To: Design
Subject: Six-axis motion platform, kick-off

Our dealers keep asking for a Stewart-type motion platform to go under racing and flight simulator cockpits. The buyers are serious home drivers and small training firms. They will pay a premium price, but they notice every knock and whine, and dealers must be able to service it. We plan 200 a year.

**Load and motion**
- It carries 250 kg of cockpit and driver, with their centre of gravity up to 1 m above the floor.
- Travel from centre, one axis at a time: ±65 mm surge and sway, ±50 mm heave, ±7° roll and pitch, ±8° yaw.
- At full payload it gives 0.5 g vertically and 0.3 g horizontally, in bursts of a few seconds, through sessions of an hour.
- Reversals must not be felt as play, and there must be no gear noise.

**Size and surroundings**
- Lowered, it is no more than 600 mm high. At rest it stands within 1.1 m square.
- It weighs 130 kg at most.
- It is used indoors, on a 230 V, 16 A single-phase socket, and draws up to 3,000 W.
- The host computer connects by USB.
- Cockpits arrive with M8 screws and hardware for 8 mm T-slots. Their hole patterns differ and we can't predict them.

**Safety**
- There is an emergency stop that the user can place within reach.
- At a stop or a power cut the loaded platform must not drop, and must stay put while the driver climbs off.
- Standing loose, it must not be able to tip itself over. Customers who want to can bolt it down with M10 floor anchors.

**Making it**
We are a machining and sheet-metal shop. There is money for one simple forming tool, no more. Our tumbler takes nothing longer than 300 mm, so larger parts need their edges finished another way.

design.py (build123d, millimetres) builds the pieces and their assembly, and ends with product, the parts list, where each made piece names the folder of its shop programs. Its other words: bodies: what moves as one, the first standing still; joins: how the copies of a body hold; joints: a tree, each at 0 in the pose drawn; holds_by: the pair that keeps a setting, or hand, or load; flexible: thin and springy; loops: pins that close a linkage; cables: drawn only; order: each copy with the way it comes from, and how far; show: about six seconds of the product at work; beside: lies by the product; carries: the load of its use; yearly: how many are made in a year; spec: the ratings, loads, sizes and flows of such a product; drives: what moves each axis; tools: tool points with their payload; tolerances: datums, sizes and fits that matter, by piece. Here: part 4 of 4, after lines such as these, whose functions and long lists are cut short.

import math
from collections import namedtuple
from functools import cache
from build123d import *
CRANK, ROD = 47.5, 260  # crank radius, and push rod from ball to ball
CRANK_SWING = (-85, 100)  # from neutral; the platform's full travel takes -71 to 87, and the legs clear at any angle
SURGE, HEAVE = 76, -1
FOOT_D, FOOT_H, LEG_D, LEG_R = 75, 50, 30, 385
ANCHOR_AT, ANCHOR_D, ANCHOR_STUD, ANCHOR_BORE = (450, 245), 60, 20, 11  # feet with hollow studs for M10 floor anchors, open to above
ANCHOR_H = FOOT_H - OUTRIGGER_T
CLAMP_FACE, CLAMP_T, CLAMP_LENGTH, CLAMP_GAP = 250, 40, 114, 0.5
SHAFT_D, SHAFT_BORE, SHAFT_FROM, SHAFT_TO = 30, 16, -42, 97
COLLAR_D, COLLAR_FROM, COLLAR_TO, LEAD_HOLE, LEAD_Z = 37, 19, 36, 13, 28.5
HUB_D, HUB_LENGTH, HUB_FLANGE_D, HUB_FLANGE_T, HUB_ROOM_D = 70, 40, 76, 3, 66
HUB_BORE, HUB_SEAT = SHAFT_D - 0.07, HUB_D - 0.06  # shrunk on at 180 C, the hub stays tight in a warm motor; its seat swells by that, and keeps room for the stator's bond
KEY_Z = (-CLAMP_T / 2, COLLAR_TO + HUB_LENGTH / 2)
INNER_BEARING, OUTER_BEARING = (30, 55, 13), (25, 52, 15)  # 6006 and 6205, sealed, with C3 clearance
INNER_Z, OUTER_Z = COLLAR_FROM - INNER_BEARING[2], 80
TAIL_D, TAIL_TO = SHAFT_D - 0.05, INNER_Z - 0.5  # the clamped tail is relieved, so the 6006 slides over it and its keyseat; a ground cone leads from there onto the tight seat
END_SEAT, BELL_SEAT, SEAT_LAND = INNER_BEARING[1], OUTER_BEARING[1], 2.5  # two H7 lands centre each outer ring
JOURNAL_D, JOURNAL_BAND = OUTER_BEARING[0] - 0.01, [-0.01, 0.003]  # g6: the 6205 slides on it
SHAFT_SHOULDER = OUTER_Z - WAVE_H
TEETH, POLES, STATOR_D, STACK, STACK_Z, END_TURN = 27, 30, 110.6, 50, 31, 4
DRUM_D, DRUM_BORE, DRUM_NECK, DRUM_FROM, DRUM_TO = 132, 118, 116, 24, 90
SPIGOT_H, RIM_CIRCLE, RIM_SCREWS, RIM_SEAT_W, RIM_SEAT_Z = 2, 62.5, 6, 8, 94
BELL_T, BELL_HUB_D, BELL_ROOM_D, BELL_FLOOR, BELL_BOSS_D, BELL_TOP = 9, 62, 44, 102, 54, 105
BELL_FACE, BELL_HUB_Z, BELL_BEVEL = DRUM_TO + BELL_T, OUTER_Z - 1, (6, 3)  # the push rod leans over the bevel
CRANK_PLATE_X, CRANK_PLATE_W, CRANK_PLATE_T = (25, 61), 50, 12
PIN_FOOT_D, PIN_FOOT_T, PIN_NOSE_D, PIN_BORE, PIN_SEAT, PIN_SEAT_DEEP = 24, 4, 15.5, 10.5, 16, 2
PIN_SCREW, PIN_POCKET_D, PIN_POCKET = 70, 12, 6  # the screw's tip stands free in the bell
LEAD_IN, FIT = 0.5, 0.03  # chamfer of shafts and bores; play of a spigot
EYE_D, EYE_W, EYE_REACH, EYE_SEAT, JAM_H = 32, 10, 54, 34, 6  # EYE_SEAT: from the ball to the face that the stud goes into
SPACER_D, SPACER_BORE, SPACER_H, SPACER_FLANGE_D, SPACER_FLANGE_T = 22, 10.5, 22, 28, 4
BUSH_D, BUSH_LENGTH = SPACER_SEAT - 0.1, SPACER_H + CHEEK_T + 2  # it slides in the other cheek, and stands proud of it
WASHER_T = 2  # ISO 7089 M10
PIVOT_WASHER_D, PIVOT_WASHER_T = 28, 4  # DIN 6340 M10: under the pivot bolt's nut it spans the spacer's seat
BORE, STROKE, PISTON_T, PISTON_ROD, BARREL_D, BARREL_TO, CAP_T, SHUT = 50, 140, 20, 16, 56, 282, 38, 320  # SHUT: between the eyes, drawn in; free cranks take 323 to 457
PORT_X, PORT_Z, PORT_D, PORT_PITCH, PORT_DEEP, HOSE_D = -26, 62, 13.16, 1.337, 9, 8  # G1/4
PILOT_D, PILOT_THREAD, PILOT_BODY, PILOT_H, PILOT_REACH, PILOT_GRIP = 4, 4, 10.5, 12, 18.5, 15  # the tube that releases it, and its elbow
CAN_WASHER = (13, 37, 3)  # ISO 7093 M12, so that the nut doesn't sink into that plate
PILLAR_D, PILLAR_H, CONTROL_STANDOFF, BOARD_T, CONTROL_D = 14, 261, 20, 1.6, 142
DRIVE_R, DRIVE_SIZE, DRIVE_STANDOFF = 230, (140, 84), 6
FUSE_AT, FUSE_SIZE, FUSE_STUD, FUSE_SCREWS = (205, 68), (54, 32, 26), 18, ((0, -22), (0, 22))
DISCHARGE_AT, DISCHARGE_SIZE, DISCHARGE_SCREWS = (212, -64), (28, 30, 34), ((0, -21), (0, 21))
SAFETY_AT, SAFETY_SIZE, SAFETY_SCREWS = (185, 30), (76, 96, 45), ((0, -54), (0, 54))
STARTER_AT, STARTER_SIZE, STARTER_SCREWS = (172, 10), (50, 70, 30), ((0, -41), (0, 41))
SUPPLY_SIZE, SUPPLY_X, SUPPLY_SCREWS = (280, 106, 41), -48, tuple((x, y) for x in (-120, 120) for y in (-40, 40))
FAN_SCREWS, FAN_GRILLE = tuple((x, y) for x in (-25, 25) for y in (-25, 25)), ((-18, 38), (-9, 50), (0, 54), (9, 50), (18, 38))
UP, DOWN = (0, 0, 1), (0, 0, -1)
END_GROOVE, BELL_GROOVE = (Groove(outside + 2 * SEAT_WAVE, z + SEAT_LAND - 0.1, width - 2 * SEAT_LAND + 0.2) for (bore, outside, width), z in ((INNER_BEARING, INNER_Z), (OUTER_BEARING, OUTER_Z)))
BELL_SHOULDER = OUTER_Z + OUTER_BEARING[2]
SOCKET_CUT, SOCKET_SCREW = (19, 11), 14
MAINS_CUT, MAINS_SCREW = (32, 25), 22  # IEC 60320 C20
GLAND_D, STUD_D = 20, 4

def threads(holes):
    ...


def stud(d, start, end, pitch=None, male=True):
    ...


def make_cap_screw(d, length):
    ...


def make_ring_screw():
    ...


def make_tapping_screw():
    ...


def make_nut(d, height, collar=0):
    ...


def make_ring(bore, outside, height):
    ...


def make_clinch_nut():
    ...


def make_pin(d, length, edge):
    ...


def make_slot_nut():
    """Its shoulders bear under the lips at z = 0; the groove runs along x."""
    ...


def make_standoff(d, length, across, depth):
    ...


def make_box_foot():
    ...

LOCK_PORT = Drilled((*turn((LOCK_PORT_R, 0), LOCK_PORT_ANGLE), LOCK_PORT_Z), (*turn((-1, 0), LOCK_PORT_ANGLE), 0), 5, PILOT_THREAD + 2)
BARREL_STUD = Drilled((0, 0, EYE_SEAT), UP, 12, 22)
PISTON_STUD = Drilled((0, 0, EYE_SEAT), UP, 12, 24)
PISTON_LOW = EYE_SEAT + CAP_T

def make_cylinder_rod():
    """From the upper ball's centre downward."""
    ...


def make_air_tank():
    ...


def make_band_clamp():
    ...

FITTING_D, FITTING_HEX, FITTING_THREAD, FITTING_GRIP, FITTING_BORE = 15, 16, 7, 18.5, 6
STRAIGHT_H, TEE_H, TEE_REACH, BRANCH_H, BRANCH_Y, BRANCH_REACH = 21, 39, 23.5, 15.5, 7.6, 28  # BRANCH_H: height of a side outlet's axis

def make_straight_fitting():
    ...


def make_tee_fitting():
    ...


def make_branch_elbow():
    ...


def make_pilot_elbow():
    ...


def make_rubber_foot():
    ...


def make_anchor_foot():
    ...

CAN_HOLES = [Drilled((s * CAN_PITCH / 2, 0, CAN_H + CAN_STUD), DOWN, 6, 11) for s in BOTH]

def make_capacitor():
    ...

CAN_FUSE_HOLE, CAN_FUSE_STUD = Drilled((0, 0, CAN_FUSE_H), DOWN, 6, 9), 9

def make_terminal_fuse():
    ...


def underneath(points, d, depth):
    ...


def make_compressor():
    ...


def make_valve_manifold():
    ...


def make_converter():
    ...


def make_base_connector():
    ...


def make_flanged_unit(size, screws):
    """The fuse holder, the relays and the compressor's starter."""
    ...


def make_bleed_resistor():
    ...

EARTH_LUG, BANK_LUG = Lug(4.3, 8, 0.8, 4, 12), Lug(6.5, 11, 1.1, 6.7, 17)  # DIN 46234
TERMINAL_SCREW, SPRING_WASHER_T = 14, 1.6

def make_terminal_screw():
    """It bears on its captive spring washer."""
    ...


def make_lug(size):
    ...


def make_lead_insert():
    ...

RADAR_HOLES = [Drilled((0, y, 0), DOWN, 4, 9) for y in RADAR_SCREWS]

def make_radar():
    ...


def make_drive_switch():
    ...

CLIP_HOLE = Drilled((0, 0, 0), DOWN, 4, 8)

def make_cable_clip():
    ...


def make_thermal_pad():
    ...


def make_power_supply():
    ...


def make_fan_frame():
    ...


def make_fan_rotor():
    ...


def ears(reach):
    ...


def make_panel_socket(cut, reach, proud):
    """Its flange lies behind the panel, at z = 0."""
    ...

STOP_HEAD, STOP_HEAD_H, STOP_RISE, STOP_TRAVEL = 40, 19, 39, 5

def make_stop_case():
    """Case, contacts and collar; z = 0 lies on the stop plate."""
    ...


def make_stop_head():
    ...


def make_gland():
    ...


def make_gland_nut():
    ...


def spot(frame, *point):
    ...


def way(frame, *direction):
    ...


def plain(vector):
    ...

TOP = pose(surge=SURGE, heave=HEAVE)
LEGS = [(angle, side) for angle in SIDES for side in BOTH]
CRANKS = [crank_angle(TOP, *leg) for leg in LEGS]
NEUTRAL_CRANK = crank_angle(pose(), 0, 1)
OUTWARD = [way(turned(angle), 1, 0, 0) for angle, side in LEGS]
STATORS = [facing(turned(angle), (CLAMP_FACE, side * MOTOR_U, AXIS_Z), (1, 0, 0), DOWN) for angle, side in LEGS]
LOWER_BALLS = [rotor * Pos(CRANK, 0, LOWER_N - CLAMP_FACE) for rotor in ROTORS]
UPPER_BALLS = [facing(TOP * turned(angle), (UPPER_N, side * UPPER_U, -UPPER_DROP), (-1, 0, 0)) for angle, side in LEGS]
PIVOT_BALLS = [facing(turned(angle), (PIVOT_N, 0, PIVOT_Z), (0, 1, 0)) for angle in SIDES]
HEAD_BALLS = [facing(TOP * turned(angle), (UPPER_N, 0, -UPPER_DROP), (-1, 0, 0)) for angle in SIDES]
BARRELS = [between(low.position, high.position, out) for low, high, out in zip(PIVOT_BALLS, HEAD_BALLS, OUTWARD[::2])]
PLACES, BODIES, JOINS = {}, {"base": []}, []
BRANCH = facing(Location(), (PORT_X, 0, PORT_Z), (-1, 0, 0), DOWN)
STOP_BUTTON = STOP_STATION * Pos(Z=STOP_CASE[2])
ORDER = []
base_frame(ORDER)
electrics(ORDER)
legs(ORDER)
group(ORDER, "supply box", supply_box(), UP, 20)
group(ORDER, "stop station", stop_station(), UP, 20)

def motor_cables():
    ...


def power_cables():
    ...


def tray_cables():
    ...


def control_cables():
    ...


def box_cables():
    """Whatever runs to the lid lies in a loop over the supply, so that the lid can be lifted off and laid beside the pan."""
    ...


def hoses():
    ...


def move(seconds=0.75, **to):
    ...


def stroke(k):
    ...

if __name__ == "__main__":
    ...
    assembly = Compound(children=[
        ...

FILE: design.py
        *[at * make_cylinder_rod() for at in PLACES["Air cylinder rod"]],  # Air cylinder rod
        *[at * make_air_tank() for at in PLACES["Air tank"]],  # Air tank
        *[at * make_band_clamp() for at in PLACES["Band clamp"]],  # Band clamp
        *[at * make_straight_fitting() for at in PLACES["Straight fitting"]],  # Straight fitting
        *[at * make_tee_fitting() for at in PLACES["Tee fitting"]],  # Tee fitting
        *[at * make_branch_elbow() for at in PLACES["Branch elbow"]],  # Branch elbow
        *[at * make_pilot_elbow() for at in PLACES["Pilot elbow"]],  # Pilot elbow
        PLACES["Compressor"][0] * make_compressor(),  # Compressor-1
        PLACES["Compressor starter"][0] * make_flanged_unit(STARTER_SIZE, STARTER_SCREWS),  # Compressor starter-1
        PLACES["Valve manifold"][0] * make_valve_manifold(),  # Valve manifold-1
        PLACES["Converter"][0] * make_converter(),  # Converter-1
        PLACES["Base connector"][0] * make_base_connector(),  # Base connector-1
        *[at * make_capacitor() for at in PLACES["Capacitor"]],  # Capacitor
        *[at * make_drive_switch() for at in PLACES["Drive switch"]],  # Drive switch
        *[at * make_terminal_fuse() for at in PLACES["Terminal fuse"]],  # Terminal fuse
        PLACES["Fuse holder"][0] * make_flanged_unit(FUSE_SIZE, FUSE_SCREWS),  # Fuse holder-1
        PLACES["Safety relay"][0] * make_flanged_unit(SAFETY_SIZE, SAFETY_SCREWS),  # Safety relay-1
        PLACES["Discharge relay"][0] * make_flanged_unit(DISCHARGE_SIZE, DISCHARGE_SCREWS),  # Discharge relay-1
        PLACES["Bleed resistor"][0] * make_bleed_resistor(),  # Bleed resistor-1
        *[at * make_lug(BANK_LUG) for at in PLACES["Bank lug"]],  # Bank lug
        *[at * make_lug(EARTH_LUG) for at in PLACES["Earth lug"]],  # Earth lug
        *[at * make_pin(STUD_D, 12, 0.3) for at in PLACES["Earth stud"]],  # Earth stud
        *[at * make_nut(4, 3.2, 1.8) for at in PLACES["Lock nut M4"]],  # Lock nut M4
        *[at * make_terminal_screw() for at in PLACES["Terminal screw"]],  # Terminal screw
        *[at * make_lead_insert() for at in PLACES["Lead insert"]],  # Lead insert
        *[at * make_radar() for at in PLACES["Radar"]],  # Radar
        *[at * make_thermal_pad() for at in PLACES["Thermal pad"]],  # Thermal pad
        *[at * make_cable_clip() for at in PLACES["Cable clip"]],  # Cable clip
        PLACES["Power supply"][0] * make_power_supply(),  # Power supply-1
        PLACES["Fan frame"][0] * make_fan_frame(),  # Fan frame-1
        PLACES["Fan rotor"][0] * make_fan_rotor(),  # Fan rotor-1
        PLACES["Mains inlet"][0] * make_panel_socket(MAINS_CUT, MAINS_SCREW, 2),  # Mains inlet-1
        PLACES["Service socket"][0] * make_panel_socket(SOCKET_CUT, SOCKET_SCREW, 12),  # Service socket-1
        PLACES["Stop button case"][0] * make_stop_case(),  # Stop button case-1
        PLACES["Stop button head"][0] * make_stop_head(),  # Stop button head-1
        PLACES["Cable gland"][0] * make_gland(),  # Cable gland-1
        PLACES["Gland nut"][0] * make_gland_nut(),  # Gland nut-1
        *[at * make_box_foot() for at in PLACES["Box foot"]],  # Box foot
        *[at * make_clinch_nut() for at in PLACES["Clinch nut"]],  # Clinch nut
        *[at * make_rubber_foot() for at in PLACES["Rubber foot"]],  # Rubber foot
        *[at * make_anchor_foot() for at in PLACES["Anchor foot"]],  # Anchor foot
        *[at * make_nut(ANCHOR_STUD, 10) for at in PLACES["Foot nut"]],  # Foot nut
        *[at * make_slot_nut() for at in PLACES["Slot nut"]],  # Slot nut
        *[at * make_standoff(3, DRIVE_STANDOFF, 5.5, 4.5) for at in PLACES["Standoff M3x6"]],  # Standoff M3x6
        *[at * make_standoff(4, CONTROL_STANDOFF, 7, 8) for at in PLACES["Standoff M4x20"]],  # Standoff M4x20
        *[at * make_nut(10, 8.4, 3) for at in PLACES["Lock nut M10"]],  # Lock nut M10
        *[at * make_nut(12, JAM_H) for at in PLACES["Jam nut"]],  # Jam nut
        *[at * make_nut(12, 10.8) for at in PLACES["Capacitor nut"]],  # Capacitor nut
        *[at * make_ring(*CAN_WASHER) for at in PLACES["Capacitor washer"]],  # Capacitor washer
        *[at * make_ring(10.5, 20, WASHER_T) for at in PLACES["Washer M10"]],  # Washer M10
        *[at * make_ring(10.5, 20, WASHER_T) for at in PLACES["Hard washer M10"]],  # Hard washer M10
        *[at * make_ring(10.5, PIVOT_WASHER_D, PIVOT_WASHER_T) for at in PLACES["Pivot washer"]],  # Pivot washer
        *[at * make_ring_screw() for at in PLACES["Ring screw, thread lock"]],  # Ring screw, thread lock
        *[at * make_tapping_screw() for at in PLACES["Tapping screw"]],  # Tapping screw
        *[at * make_cap_screw(4, 14) for at in PLACES["Rim screw, thread lock"]],  # Rim screw, thread lock
        *[at * make_cap_screw(6, 20) for at in PLACES["Crank screw, thread lock"]],  # Crank screw, thread lock
        *[at * make_cap_screw(10, PIN_SCREW) for at in PLACES["Crank pin screw, thread lock"]],  # Crank pin screw, thread lock
        *[at * make_cap_screw(10, 50) for at in PLACES["Head pin screw, thread lock"]],  # Head pin screw, thread lock
        *[at * make_cap_screw(2, 5) for at in PLACES["Cap screw M2x5, thread lock"]],  # Cap screw M2x5, thread lock
        *[at * make_cap_screw(3, 5) for at in PLACES["Cap screw M3x5, thread lock"]],  # Cap screw M3x5, thread lock
        *[at * make_cap_screw(3, 8) for at in PLACES["Cap screw M3x8"]],  # Cap screw M3x8
        *[at * make_cap_screw(4, 6) for at in PLACES["Cap screw M4x6, thread lock"]],  # Cap screw M4x6, thread lock
        *[at * make_cap_screw(4, 8) for at in PLACES["Cap screw M4x8"]],  # Cap screw M4x8
        *[at * make_cap_screw(4, 12) for at in PLACES["Cap screw M4x12"]],  # Cap screw M4x12
        *[at * make_cap_screw(4, 12) for at in PLACES["Cap screw M4x12, thread lock"]],  # Cap screw M4x12, thread lock
        *[at * make_cap_screw(4, 16) for at in PLACES["Cap screw M4x16"]],  # Cap screw M4x16
        *[at * make_cap_screw(5, 14) for at in PLACES["Cap screw M5x14, nylon patch"]],  # Cap screw M5x14, nylon patch
        *[at * make_cap_screw(5, 25) for at in PLACES["Cap screw M5x25, thread lock"]],  # Cap screw M5x25, thread lock
        *[at * make_cap_screw(6, 30) for at in PLACES["Cap screw M6x30, thread lock"]],  # Cap screw M6x30, thread lock
        *[at * make_cap_screw(8, 12) for at in PLACES["Cap screw M8x12, thread lock"]],  # Cap screw M8x12, thread lock
        *[at * make_cap_screw(8, 14) for at in PLACES["Cap screw M8x14, thread lock"]],  # Cap screw M8x14, thread lock
        *[at * make_cap_screw(8, 25) for at in PLACES["Cap screw M8x25, thread lock"]],  # Cap screw M8x25, thread lock
        *[at * make_cap_screw(8, 35) for at in PLACES["Cap screw M8x35, thread lock"]],  # Cap screw M8x35, thread lock
        *[at * make_cap_screw(8, 40) for at in PLACES["Cap screw M8x40, thread lock"]],  # Cap screw M8x40, thread lock
        *[at * make_cap_screw(8, 60) for at in PLACES["Cap screw M8x60, thread lock"]],  # Cap screw M8x60, thread lock
        *[at * make_cap_screw(8, 90) for at in PLACES["Cap screw M8x90, thread lock"]],  # Cap screw M8x90, thread lock
        *[at * make_cap_screw(10, 30) for at in PLACES["Cap screw M10x30, thread lock"]],  # Cap screw M10x30, thread lock
        *[at * make_cap_screw(10, 70) for at in PLACES["Cap screw M10x70, thread lock"]],  # Cap screw M10x70, thread lock
        *[at * make_cap_screw(10, 90) for at in PLACES["Cap screw M10x90"]],  # Cap screw M10x90
        *[at * make_cap_screw(10, 90) for at in PLACES["Cap screw M10x90, thread lock"]],  # Cap screw M10x90, thread lock
        *[at * make_cap_screw(10, 130) for at in PLACES["Cap screw M10x130"]],  # Cap screw M10x130
    ])

product = {
    "name": "Six-axis Stewart motion platform",
    "yearly": 200,
    "pieces": {
        "Rail": {"folder": "rail", "material": "aluminium 6063-T6", "finish": "anodised aluminium"},
        "Upper ring": {"folder": "upper_ring", "material": "aluminium 6061-T6", "finish": "aluminium"},
        "Lower ring": {"folder": "lower_ring", "material": "aluminium 6061-T6", "finish": "aluminium"},
        "Ring bar": {"folder": "ring_bar", "material": "aluminium 6061-T6", "finish": "aluminium"},
        "Ring spacer": {"folder": "ring_spacer", "material": "aluminium 6061-T6", "finish": "aluminium"},
        "Rail strip": {"folder": "rail_strip", "material": "stainless steel 304", "finish": "stainless steel"},
        "Corner plate": {"folder": "corner_plate", "material": "stainless steel 304", "finish": "stainless steel"},
        "Corner web": {"folder": "corner_web", "material": "stainless steel 304", "finish": "stainless steel"},
        "Brace": {"folder": "brace", "material": "stainless steel 304", "finish": "stainless steel"},
        "Brace block": {"folder": "brace_block", "material": "aluminium 6061-T6", "finish": "aluminium"},
        "Left angle": {"folder": "left_angle", "material": "stainless steel 304", "finish": "stainless steel"},
        "Right angle": {"folder": "right_angle", "material": "stainless steel 304", "finish": "stainless steel"},
        "Corner block": {"folder": "corner_block", "material": "aluminium 6061-T6", "finish": "aluminium"},
        "Motor deck": {"folder": "motor_deck", "material": "aluminium 6061-T6", "finish": "aluminium"},
        "Base plate": {"folder": "base_plate", "material": "aluminium 6061-T6", "finish": "aluminium"},
        "Post": {"folder": "post", "material": "aluminium 6061-T6", "finish": "aluminium"},
        "Leg": {"folder": "leg", "material": "aluminium 6061-T6", "finish": "aluminium"},
        "Cheek": {"folder": "cheek", "material": "aluminium 6061-T6", "finish": "aluminium"},
        "Cheek tie": {"folder": "cheek_tie", "material": "aluminium 6061-T6", "finish": "black"},
        "Tray": {"folder": "tray", "material": "aluminium 6061-T6", "finish": "aluminium"},
        "Outrigger": {"folder": "outrigger", "material": "aluminium 6061-T6", "finish": "black"},
        "Clamp half": {"folder": "clamp_half", "material": "aluminium 6061-T6", "finish": "aluminium"},
        "Shaft": {"folder": "shaft", "material": "alloy steel 42CrMo4", "finish": "blackened steel"},
        "Stator hub": {"folder": "stator_hub", "material": "aluminium 6061-T6", "finish": "aluminium"},
        "Shaft sleeve": {"folder": "shaft_sleeve", "material": "aluminium 6061-T6", "finish": "aluminium"},
        "Rotor drum": {"folder": "rotor_drum", "material": "structural steel S355", "finish": "black paint"},
        "End plate": {"folder": "end_plate", "material": "aluminium 6061-T6", "finish": "black"},
        "Bell": {"folder": "bell", "material": "aluminium 6061-T6", "finish": "black"},
        "Crank plate": {"folder": "crank_plate", "material": "steel C45", "finish": "blackened steel"},
        "Crank pin": {"folder": "crank_pin", "material": "alloy steel 42CrMo4", "finish": "zinc steel"},
        "Ball spacer": {"folder": "ball_spacer", "material": "steel C45", "finish": "blackened steel"},
        "Sliding bush": {"folder": "sliding_bush", "material": "steel C45", "finish": "blackened steel"},
        "Push rod": {"folder": "push_rod", "material": "aluminium 6061-T6", "finish": "black"},
        "Tank saddle": {"folder": "tank_saddle", "material": "PETG", "finish": "light grey plastic"},
        "Cover": {"folder": "cover", "material": "PETG", "finish": "#303034 plastic"},
        "Cover arm": {"folder": "cover_arm", "material": "ABS", "finish": "#28282b plastic"},
        "Arm floor": {"folder": "arm_floor", "material": "aluminium 6061-T6", "finish": "black"},
        "Pillar": {"folder": "pillar", "material": "aluminium 6061-T6", "finish": "aluminium"},
        "Plus bar": {"folder": "plus_bar", "material": "copper", "finish": "tin"},
        "Minus bar": {"folder": "minus_bar", "material": "copper", "finish": "tin"},
        "Bank plate": {"folder": "bank_plate", "material": "acetal (POM)", "finish": "black plastic"},
        "Bus shroud": {"folder": "bus_shroud", "material": "PETG", "finish": "#303034 plastic"},
        "Drive board": {"folder": "drive_board", "material": "FR4", "finish": "black"},
        "Controller board": {"folder": "controller_board", "material": "FR4", "finish": "black"},
        "Encoder board": {"folder": "encoder_board", "material": "FR4", "finish": "green"},
        "Box lid": {"folder": "box_lid", "material": "stainless steel 304", "finish": "stainless steel"},
        "Box pan": {"folder": "box_pan", "material": "stainless steel 304", "finish": "stainless steel"},
        "Stop plate": {"folder": "stop_plate", "material": "aluminium 6061-T6", "finish": "black"},
        "Stator core": {"bought": "frameless outrunner motor stator 110 x 50, 27 slots, 13.5 rpm/V, 50 A rms for 10 s, class H, with thermistor", "material": "electrical steel", "finish": "dark grey steel", "grams": 1390},
        "Stator winding": {"bought": "frameless outrunner motor stator 110 x 50, 27 slots, 13.5 rpm/V, 50 A rms for 10 s, class H, with thermistor", "material": "copper", "finish": "copper", "grams": 620},
        "Rotor magnet": {"bought": "neodymium arc magnet N42SH 50 x 12.2 x 3, radial, north pole inside", "material": "neodymium", "finish": "nickel", "grams": 13.3},
        "Rotor magnet, south in": {"bought": "neodymium arc magnet N42SH 50 x 12.2 x 3, radial, south pole inside", "material": "neodymium", "finish": "nickel", "grams": 13.3},
        "Encoder magnet": {"bought": "neodymium disc magnet N35SH 6 x 2.5, magnetised across its diameter", "material": "neodymium", "finish": "nickel", "grams": 0.53},
        "Bearing 6205 inner ring": {"bought": "BEARING 6205"},  # 2RS, C3
        "Bearing 6205 outer ring": {"bought": "BEARING 6205"},
        "Bearing 6006 inner ring": {"bought": "deep groove ball bearing 6006-2RS C3, 30 x 55 x 13", "material": "bearing steel", "finish": "bright steel", "grams": 40},
        "Bearing 6006 outer ring": {"bought": "deep groove ball bearing 6006-2RS C3, 30 x 55 x 13", "material": "bearing steel", "finish": "bright steel", "grams": 76},
        "Wave washer": {"bought": "wave spring washer for bearing 6201, 31.6 x 26.4 x 0.4, 50 N", "material": "spring steel", "finish": "bright steel", "grams": 0.744, "flexible": True},  # 3 high when free
        "Tolerance ring 55": {"bought": "tolerance ring AN 55 x 8, strip 0.4, for a bore of 57.4, 60 N m", "material": "stainless spring steel 301", "finish": "stainless steel", "grams": 4.9, "flexible": True},
        "Tolerance ring 52": {"bought": "tolerance ring AN 52 x 10, strip 0.4, for a bore of 54.4, 70 N m", "material": "stainless spring steel 301", "finish": "stainless steel", "grams": 5.8, "flexible": True},
        "Circlip": {"bought": "bore circlip DIN 472 55 x 2, groove 58 x 2.15", "material": "spring steel", "finish": "blackened steel", "grams": 9, "flexible": True},
        "Parallel key": {"bought": "parallel key DIN6885 A 8 x 7 x 32, steel C45", "material": "steel C45", "finish": "bright steel", "grams": 13.3},
        "Dowel pin": {"bought": "ISO2338 6x30"},
        "Stator pin": {"bought": "ISO2338 4x20"},
        "Rod end": {"bought": "high-misalignment rod end M12, male, bore 10, tilt 32 deg, 19 kN", "material": "alloy steel", "finish": "zinc steel", "grams": 58, "threads": [stud(12, (0, 0, 21), (0, 0, EYE_REACH))]},
        "Rod end ball": {"bought": "high-misalignment rod end M12, male, bore 10, tilt 32 deg, 19 kN", "material": "bearing steel", "finish": "chrome", "grams": 48},
        "Anti-twist washer": {"bought": "anti-rotation washer for rod ends, 13 x 28 x 13.5, 60 Shore A", "material": "rubber NBR", "finish": "black rubber", "grams": 6},

        "Air cylinder barrel": {"bought": "round air cylinder 50 x 140, low friction, 1178 N at 6 bar, with spring-applied rod lock, 1400 N both ways, released by 4 bar", "material": "aluminium", "finish": "aluminium", "grams": 900,
                                "threads": [*threads([BARREL_STUD, LOCK_PORT]), stud(PORT_D, (PORT_X, 0, PORT_Z), (PORT_X + PORT_DEEP, 0, PORT_Z), PORT_PITCH, False)]},
        "Air cylinder rod": {"bought": "round air cylinder 50 x 140, low friction, 1178 N at 6 bar, with spring-applied rod lock, 1400 N both ways, released by 4 bar", "material": "steel C45", "finish": "chrome", "grams": 390, "threads": threads([PISTON_STUD])},
        "Air tank": {"bought": "aluminium air tank 63 x 200, 0.55 l, 12 bar, port G1/4", "material": "aluminium", "finish": "aluminium", "grams": 185, "threads": [stud(PORT_D, (0, 0, 0), (0, 0, PORT_DEEP), PORT_PITCH, False)]},
        "Band clamp": {"bought": "worm drive hose clip 110 to 130, band 12", "material": "stainless steel", "finish": "stainless steel", "grams": 36, "flexible": True},
        "Straight fitting": {"bought": "push-in fitting G1/4, 8 mm tube, 10 bar", "material": "brass", "finish": "nickel", "grams": 23, "threads": [stud(PORT_D, (0, 0, 0), (0, 0, -FITTING_THREAD), PORT_PITCH)]},
        "Tee fitting": {"bought": "push-in run tee G1/4, 2 x 8 mm tube, swivelling, 10 bar", "material": "brass", "finish": "nickel", "grams": 28, "threads": [stud(PORT_D, (0, 0, 0), (0, 0, -FITTING_THREAD), PORT_PITCH)]},
        "Branch elbow": {"bought": "push-in branch elbow G1/4, 2 x 8 mm tube, swivelling, 10 bar", "material": "brass", "finish": "nickel", "grams": 30, "threads": [stud(PORT_D, (0, 0, 0), (0, 0, -FITTING_THREAD), PORT_PITCH)]},
        "Pilot elbow": {"bought": "all-metal push-in angle fitting M5 for 4 mm tube, 10 bar", "material": "brass", "finish": "nickel", "grams": 12, "threads": [stud(5, (0, 0, 0), (0, 0, -PILOT_THREAD))]},
        "Compressor starter": {"bought": "DC motor soft starter 36 to 72 V in, 24 V 190 W out, ramp 1 s, limit 8 A, with 24 V enable input", "material": "aluminium", "finish": "aluminium", "grams": 160},
        "Compressor": {"bought": "piston air compressor 24 V 90 W, 8 bar, on rubber mounts, with check valve, pressure switch and relief valve", "material": "aluminium", "finish": "dark grey paint", "grams": 1300},
        "Valve manifold": {"bought": "ten-station solenoid valve manifold 24 V 10 W, CAN, with pressure sensors: 3 fill and 3 vent valves, normally shut, 1 unloader, and behind a check valve 3 lock valves that vent without power", "material": "aluminium", "finish": "aluminium", "grams": 950},
        "Converter": {"bought": "DC converter 36 to 72 V in, 24 V 240 W out, fused", "material": "aluminium", "finish": "aluminium", "grams": 230},
        "Base connector": {"bought": "keyed, touch-proof power connector 2 x 75 A with 6 signal pins and a USB socket with a data-only lead", "material": "PC", "finish": "grey plastic", "grams": 90},
        "Capacitor": {"bought": "electrolytic capacitor 0.47 F 63 V, 90 x 220, screw terminals M6, stud M12", "material": "aluminium", "finish": "black plastic", "grams": 1900, "threads": [*threads(CAN_HOLES), stud(12, (0, 0, 0), (0, 0, -22))]},
        "Drive switch": {"bought": "solid-state DC switch 75 V 120 A, conducting both ways, with precharge and 60 A fuse, 24 V input", "material": "aluminium", "finish": "black plastic", "grams": 85},
        "Terminal fuse": {"bought": "terminal fuse 100 A 70 V, breaking 10 kA, stud M6 and tapped M6", "material": "ceramic", "finish": "white plastic", "grams": 22, "threads": [*threads([CAN_FUSE_HOLE]), stud(6, (0, 0, 0), (0, 0, -CAN_FUSE_STUD))]},
        "Fuse holder": {"bought": "covered fuse block 70 V: a 60 A fuse, and behind it branch fuses of 10 A, 5 A and 3 A", "material": "PA6", "finish": "black plastic", "grams": 80},
        "Safety relay": {"bought": "safety relay 24 V, two channels with cross-fault detection, monitored reset, 3 force-guided NO contacts 8 A", "material": "PA6", "finish": "light grey plastic", "grams": 290},
        "Discharge relay": {"bought": "power relay, coil 12 V 0.9 W, 1 NC and 1 NO contact, 5 A at 70 V DC", "material": "PA6", "finish": "black plastic", "grams": 45},
        "Bleed resistor": {"bought": "aluminium-housed wire resistor 33 Ohm, 100 W", "material": "aluminium", "finish": "aluminium", "grams": 120},
        "Bank lug": {"bought": "crimp ring terminal DIN 46234, M6, 6 to 10 mm2", "material": "copper", "finish": "tin", "grams": 2.5},
        "Earth lug": {"bought": "crimp ring terminal DIN 46234, M4, 2.5 mm2", "material": "copper", "finish": "tin", "grams": 0.7},
        "Earth stud": {"bought": "STUD M4x12", "material": "stainless steel 420, hardened", "finish": "stainless steel"},  # the grade for clinching in stainless sheet
        "Lock nut M4": {"bought": "ISO10511 M4"},
        "Terminal screw": {"bought": "socket screw M6 x 14 with captive spring washer", "material": "steel", "finish": "zinc steel", "grams": 6.5, "threads": [stud(6, (0, 0, 0), (0, 0, SPRING_WASHER_T - TERMINAL_SCREW))]},
        "Lead insert": {"bought": "slit silicone cable grommet 16.5 x 10, holes of 3 x 4.2, 3 and 2", "material": "silicone", "finish": "black rubber", "grams": 1.9},
        "Radar": {"bought": "presence radar sensor 24 GHz, 5 V 0.5 W", "material": "ABS", "finish": "black plastic", "grams": 25, "threads": threads(RADAR_HOLES)},
        "Thermal pad": {"bought": "self-adhesive ultra-soft thermal pad 112 x 18 x 7, 6 W/mK", "material": "silicone", "finish": "grey rubber", "grams": 40},
        "Cable clip": {"bought": "cable guide 11 mm with brass insert M4", "material": "PA6", "finish": "black plastic", "grams": 4, "threads": threads([CLIP_HOLE])},
        "Power supply": {"bought": "enclosed power supply 100 to 290 V AC, 53.3 V 3000 W, current-limited, with fan, fuse and a short-proof 12 V 0.8 A auxiliary output", "material": "steel", "finish": "zinc steel", "grams": 2000, "threads": threads(underneath(SUPPLY_SCREWS, 4, 8))},
        "Fan frame": {"bought": "axial fan 60 x 60 x 25, 12 V 6 W, 65 m3/h, inserts M4", "material": "PBT", "finish": "black plastic", "grams": 45, "threads": threads(underneath(FAN_SCREWS, 4, 8))},
        "Fan rotor": {"bought": "axial fan 60 x 60 x 25, 12 V 6 W, 65 m3/h, inserts M4", "material": "PBT", "finish": "dark grey plastic", "grams": 28},
        "Mains inlet": {"bought": "mains inlet IEC 60320 C20, 250 V 16 A", "material": "PA6", "finish": "black plastic", "grams": 20, "threads": threads(ears(MAINS_SCREW))},
        "Service socket": {"bought": "panel socket XT60, 60 A", "material": "PA6", "finish": "yellow plastic", "grams": 9, "threads": threads(ears(SOCKET_SCREW))},
        "Stop button case": {"bought": "emergency stop button in a flanged case 68 x 68 x 54, 40 mm head, twist release, 2 NC", "material": "PA6", "finish": "yellow plastic", "grams": 150},
        "Stop button head": {"bought": "emergency stop button in a flanged case 68 x 68 x 54, 40 mm head, twist release, 2 NC", "material": "PA6", "finish": "red plastic", "grams": 14},
        "Cable gland": {"bought": "cable gland M20 x 1.5, cable 7 to 13 mm, nylon, IP68", "material": "PA6", "finish": "black plastic", "grams": 12, "threads": [stud(GLAND_D, (0, 0, 0), (0, 0, -9), 1.5)]},
        "Gland nut": {"bought": "gland lock nut M20 x 1.5", "material": "PA6", "finish": "black plastic", "grams": 2, "threads": [stud(GLAND_D, (0, 0, 0), (0, 0, 6), 1.5, False)]},
        "Box foot": {"bought": "FOOT 20x6"},
        "Clinch nut": {"bought": "CLINCH M4", "material": "stainless steel 420, hardened", "finish": "stainless steel"},  # the grade for clinching in stainless sheet
        "Rubber foot": {"bought": "machine foot 75 x 50, recycled rubber on a steel plate, stud M10 x 20", "material": "rubber", "finish": "black rubber", "grams": 290, "threads": [stud(10, (0, 0, FOOT_H), (0, 0, FOOT_H + 20))]},
        "Anchor foot": {"bought": "bolt-through machine foot 60 x 35, recycled rubber on a steel plate, hollow stud M20 x 27, bore 11", "material": "rubber", "finish": "black rubber", "grams": 200, "threads": [stud(ANCHOR_STUD, (0, 0, ANCHOR_H), (0, 0, FOOT_H + 12))]},
        "Foot nut": {"bought": "ISO4035 M20", "finish": "blackened steel"},
        "Slot nut": {"bought": "T-slot nut for profile, slot 8, M8, steel", "material": "mild steel", "finish": "zinc steel", "grams": 12.6, "threads": [stud(8, (0, 0, 1.2), (0, 0, -6.4), male=False)]},
        "Standoff M3x6": {"bought": "male-female hexagon standoff M3 x 6 + 6, 5.5 across flats, brass", "material": "brass", "finish": "brass", "grams": 1.41, "threads": [stud(3, (0, 0, -0.75), (0, 0, -6)), stud(3, (0, 0, 6), (0, 0, 1.5), male=False)]},
        "Standoff M4x20": {"bought": "male-female hexagon standoff M4 x 20 + 8, 7 across flats, brass", "material": "brass", "finish": "brass", "grams": 7.21, "threads": [stud(4, (0, 0, -1.05), (0, 0, -8)), stud(4, (0, 0, 20), (0, 0, 12), male=False)]},
        "Lock nut M10": {"bought": "ISO7040 M10"},
        "Jam nut": {"bought": "ISO4035 M12"},
        "Capacitor nut": {"bought": "ISO4032 M12"},
        "Capacitor washer": {"bought": "large washer ISO 7093 M12, 13 x 37 x 3", "material": "mild steel", "finish": "zinc steel", "grams": 22},
        "Washer M10": {"bought": "ISO7089 M10"},
        "Hard washer M10": {"bought": "hardened washer ISO 7089 M10, 300 HV", "material": "steel C45", "finish": "zinc steel", "grams": 3.6},
        "Pivot washer": {"bought": "heavy hardened washer DIN 6340 M10, 10.5 x 28 x 4, 350 HV", "material": "steel C45", "finish": "blackened steel", "grams": 16.6},
        "Ring screw, thread lock": {"bought": "ISO10642 M8x40", "finish": "dark grey steel"},
        "Tapping screw": {"bought": "TAPPING 3.5x38"},
        "Rim screw, thread lock": {"bought": "ISO4762 M4x14", "finish": "blackened steel"},
        "Crank screw, thread lock": {"bought": "ISO4762 M6x20", "finish": "blackened steel"},
        "Crank pin screw, thread lock": {"bought": f"ISO4762 M10x{PIN_SCREW}", "finish": "zinc steel"},
        "Head pin screw, thread lock": {"bought": "ISO4762 M10x50", "finish": "zinc steel"},
        **{name: {"bought": "ISO4762 " + name.split()[2].rstrip(","), "finish": "blackened steel"} for name in PLACES if name.startswith("Cap screw")},
    },
    "bodies": BODIES,
    "joins": JOINS,
    "joints": [
        *({"name": f"crank {k + 1}", "type": "hinge", "on": "base", "moves": f"rotor {k + 1}", "at": plain(spot(STATORS[k], 0, 0, STACK_Z + STACK / 2)), "axis": plain(OUTWARD[k] * side),
           "range": [round(NEUTRAL_CRANK + end - CRANKS[k], 1) for end in CRANK_SWING]} for k, (angle, side) in enumerate(LEGS)),
        {"name": "lower ball 1", "type": "ball", "on": "rotor 1", "moves": "rod 1", "at": plain(LOWER_BALLS[0].position), "axis": plain(OUTWARD[0])},
        {"name": "upper ball 1", "type": "ball", "on": "rod 1", "moves": "top", "at": plain(UPPER_BALLS[0].position), "axis": plain(OUTWARD[0])},
        *({"name": f"upper ball {k + 1}", "type": "ball", "on": "top", "moves": f"rod {k + 1}", "at": plain(UPPER_BALLS[k].position), "axis": plain(OUTWARD[k])} for k in range(1, 6)),
        *({"name": f"pivot {k + 1}", "type": "ball", "on": "base", "moves": f"barrel {k + 1}", "at": plain(ball.position), "axis": plain(way(ball, *UP))} for k, ball in enumerate(PIVOT_BALLS)),
        *({"name": f"stroke {k + 1}", "type": "slide", "on": f"barrel {k + 1}", "moves": f"piston {k + 1}", "at": plain(spot(barrel, 0, 0, BARREL_TO)), "axis": plain(way(barrel, *UP)), "range": stroke(k),
           "holds_by": [f"Air cylinder barrel-{k + 1}", f"Air cylinder rod-{k + 1}"]} for k, barrel in enumerate(BARRELS)),
        {"name": "stop button", "type": "slide", "on": "base", "moves": "stop head", "at": plain(spot(STOP_BUTTON, 0, 0, STOP_RISE)), "axis": plain(DOWN), "range": [0, STOP_TRAVEL]},
    ],
    "loops": [
        *({"between": [f"rod {k + 1}", f"rotor {k + 1}"], "type": "ball", "at": plain(LOWER_BALLS[k].position), "axis": plain(OUTWARD[k])} for k in range(1, 6)),
        *({"between": [f"piston {k + 1}", "top"], "type": "ball", "at": plain(ball.position), "axis": plain(OUTWARD[2 * k])} for k, ball in enumerate(HEAD_BALLS)),
    ],
    # The closed motor sheds 70 W, which is 12 N m for good, 19 for ten minutes and 40 for ten seconds. Its thermistor cuts the current back at 90 C, which keeps encoder and bearings under 85 C and the drum near 70 C.
    # The air springs carry the standing weight, 270 kg at 4.5 bar, and the drives only speed it up; while it runs, their rod locks are held open by air.
    # At a stop or a power cut the air stays shut in, springs close the three rod locks, and the windings are shorted, 2.6 N m s/rad. The locks hold height, roll and pitch, also when it is parked.
    #   Surge, sway and yaw are only damped: from far out the frame creeps on, at 0.13 m/s at most, until the cranks' dead centres stop it within 100 of the middle.
    "drives": [{"joint": f"crank {k + 1}", "by": [f"Stator core-{(k - 1) % 6 + 1}", f"Rotor drum-{(k - 1) % 6 + 1}"], "rated": 12, "peak": 40, "speed": 4320} for k in range(6)],
    "tools": [{"on": "Upper ring-1", "at": plain(TOP.position), "payload_kg": 250}],  # over the middle of the ring; the cockpit is bolted to the rails and corners
    "carries": [{"on": ["Rail-1", "Rail-2", "Rail-3"], "newtons": 2450}],
    # Mains, 100 to 290 V, 16 A: mains inlet > fused power supply. Earth goes to the supply, to a stud in the pan, and on to one in the lid.
    # 53.3 V, 56 A: power supply > floor cable, 2 x 6 mm2 silicone > base connector > 60 A fuse > bus bars > drive switches > drive boards. The service socket hangs on the supply's output.
    # Three capacitors hang on the bars, each behind its own 100 A fuse. The supply's current limit charges them; they have 800 J of room for braking energy.
    # 12 V, 0.8 A: the supply's auxiliary output > the box's fan, and by two thin cores of the floor cable > the discharge relay's coil.
    # Without mains, or unplugged, that relay opens the stop loop and lays the bleed resistor on the bars through the 3 A fuse: under 5 V in two minutes.
    # 24 V, 10 A: 10 A fuse > converter > safety relay and controller board > valve manifold and the drive boards' logic and gates; 5 V from the controller to the radars.
    # 24 V, 8 A at most: 5 A fuse > compressor starter > compressor, which so starts without loading the converter.
    # The capacitors keep the converter going for 12 s after a power cut.
    # Motors, 50 A rms and 71 A at the crest for 10 s: three phase leads of 6 mm2 each, from the screw terminals of their deck's drive board through the shaft.
    # Encoders and winding thermistors, 3.3 V: one cable each, from the same board through the shaft.
    # Stop button: its two contacts go to the two channels of the safety relay, which stays off until the controller resets it. The relay's three contacts feed
    #   ARMED, which holds the drive switches on, so it cuts the drives behind the capacitors;
    #   RUN, without which each drive board shorts its windings in hardware, the fill and vent valves shut and the rod locks close;
    #   and the enable input of the compressor starter.
    # USB: the host computer plugs into the base connector, whose lead takes D+, D- and ground to the first processor, and no 5 V. A diode in each processor's feed keeps a service cable off the board's rail.
    # CAN: one cable from the controller board to each drive board, and one to the valve manifold; each also carries 24 V and RUN.
    # Air, 6 bar at most: compressor > valve manifold (fill, vent and lock valve for each spring) > one hose to each spring, whose cylinder breathes into both its tanks, and one tube to its rod lock.
    "cables": [*motor_cables(), *power_cables(), *tray_cables(), *control_cables(), *box_cables(), *hoses()],
    "tolerances": {  # the outer rings turn under the load, and tolerance rings keep them tight in their aluminium, warm or cold; the 6205's inner ring slides on the standing shaft
        "Shaft": {"general": "ISO 2768-mK", "datums": [[0, COLLAR_D / 2 - 2, COLLAR_FROM], [0, TAIL_D / 2, -CLAMP_T / 2]],
                  "features": [{"at": [0, SHAFT_D / 2, INNER_Z + INNER_BEARING[2] / 2], "size": [0, 0.011], "ra": 0.4}, {"at": [0, TAIL_D / 2, KEY_Z[0]], "size": "h6"}, {"at": [0, SHAFT_D / 2, KEY_Z[1]], "size": "h6"},
                               {"at": [0, JOURNAL_D / 2, OUTER_Z + OUTER_BEARING[2] / 2], "size": JOURNAL_BAND, "ra": 0.4}, {"at": [0, SHAFT_D / 2 - 1, SHAFT_SHOULDER], "place": 0.1}]},
        "Stator hub": {"general": "ISO 2768-mK", "datums": [[0, HUB_D / 2 - 5, COLLAR_TO], [0, HUB_BORE / 2, KEY_Z[1]]],
                       "features": [{"at": [0, HUB_BORE / 2, KEY_Z[1]], "size": "H7"}, {"at": [0, HUB_SEAT / 2, KEY_Z[1]], "size": "h7", "position": 0.04}]},
        "Rotor drum": {"general": "ISO 2768-mK", "datums": [[RIM_CIRCLE, 0, DRUM_FROM], [DRUM_BORE / 2, 0, STACK_Z]],
                       "features": [{"at": [DRUM_BORE / 2, 0, STACK_Z], "size": "H7"}, {"at": [DRUM_NECK / 2, 0, DRUM_TO - 1], "size": "H7", "position": 0.04}, {"at": [RIM_CIRCLE, 0, DRUM_TO], "place": 0.1}]},
        "End plate": {"general": "ISO 2768-mK", "datums": [[RIM_CIRCLE, 0, DRUM_FROM], [(DRUM_BORE - FIT) / 2, 0, DRUM_FROM + 1]],
                      "features": [{"at": [(DRUM_BORE - FIT) / 2, 0, DRUM_FROM + 1], "size": "h7"}, {"at": [END_SEAT / 2, 0, INNER_Z + SEAT_LAND / 2], "size": "H7", "position": 0.04, "ra": 0.8},
                                   {"at": [END_GROOVE.d / 2, 0, END_GROOVE.start + END_GROOVE.wide / 2], "size": "H9"}]},
        "Bell": {"general": "ISO 2768-mK", "datums": [[RIM_CIRCLE, 0, DRUM_TO], [(DRUM_NECK - FIT) / 2, 0, DRUM_TO - 1]],
                 "features": [{"at": [(DRUM_NECK - FIT) / 2, 0, DRUM_TO - 1], "size": "h7"}, {"at": [BELL_SEAT / 2, 0, BELL_SHOULDER - SEAT_LAND / 2], "size": "H7", "position": 0.04, "ra": 0.8},
                              {"at": [BELL_GROOVE.d / 2, 0, BELL_GROOVE.start + BELL_GROOVE.wide / 2], "size": "H9"}, {"at": [BELL_BOSS_D / 2, 0, BELL_FACE + 2], "size": "h8", "position": 0.1}]},
        "Crank pin": {"general": "ISO 2768-mK", "datums": [[PIN_FOOT_D / 2 - 2, 0, 0], [(PIN_SEAT - FIT) / 2, 0, -0.6]], "features": [{"at": [(PIN_SEAT - FIT) / 2, 0, -0.6], "size": "h8"}]},
        "Crank plate": {"general": "ISO 2768-mK", "datums": [[CRANK_PLATE_X[0] + 5, 0, 0], [BELL_BOSS_D / 2, 0, CRANK_PLATE_T / 2]],
                        "features": [{"at": [CRANK + PIN_SEAT / 2, 0, CRANK_PLATE_T - 1.2], "size": "H7", "position": 0.1}]},
        "Sliding bush": {"general": "ISO 2768-mK", "datums": [[SPACER_FLANGE_D / 2 - 3, 0, 0], [BUSH_D / 2, 0, BUSH_LENGTH / 2]], "features": [{"at": [BUSH_D / 2, 0, BUSH_LENGTH / 2], "size": "h9"}]},
    },
    "order": ORDER,  # the top frame is propped until its nine pins are in
    "beside": ["Box pan-1", "Stop plate-1"],
    "show": [move(), move(heave=58.68), move(1, heave=-58.68), move(roll=8.68), move(pitch=-7.98), move(yaw=9.8), move(sway=-71.92), move(surge=-75.49), move(1, surge=SURGE, heave=HEAVE)],
    "spec": {"grams": 114000, "volts": 230, "watts": 3000,
             "flows": [{"of": "air", "bar": 6, "in": plain(spot(BARRELS[0] * BRANCH, BRANCH_REACH - 3, BRANCH_Y, BRANCH_H)), "out": plain(spot(BARRELS[0], 0, 0, PISTON_LOW + 5)), "bore": FITTING_BORE}]},
}
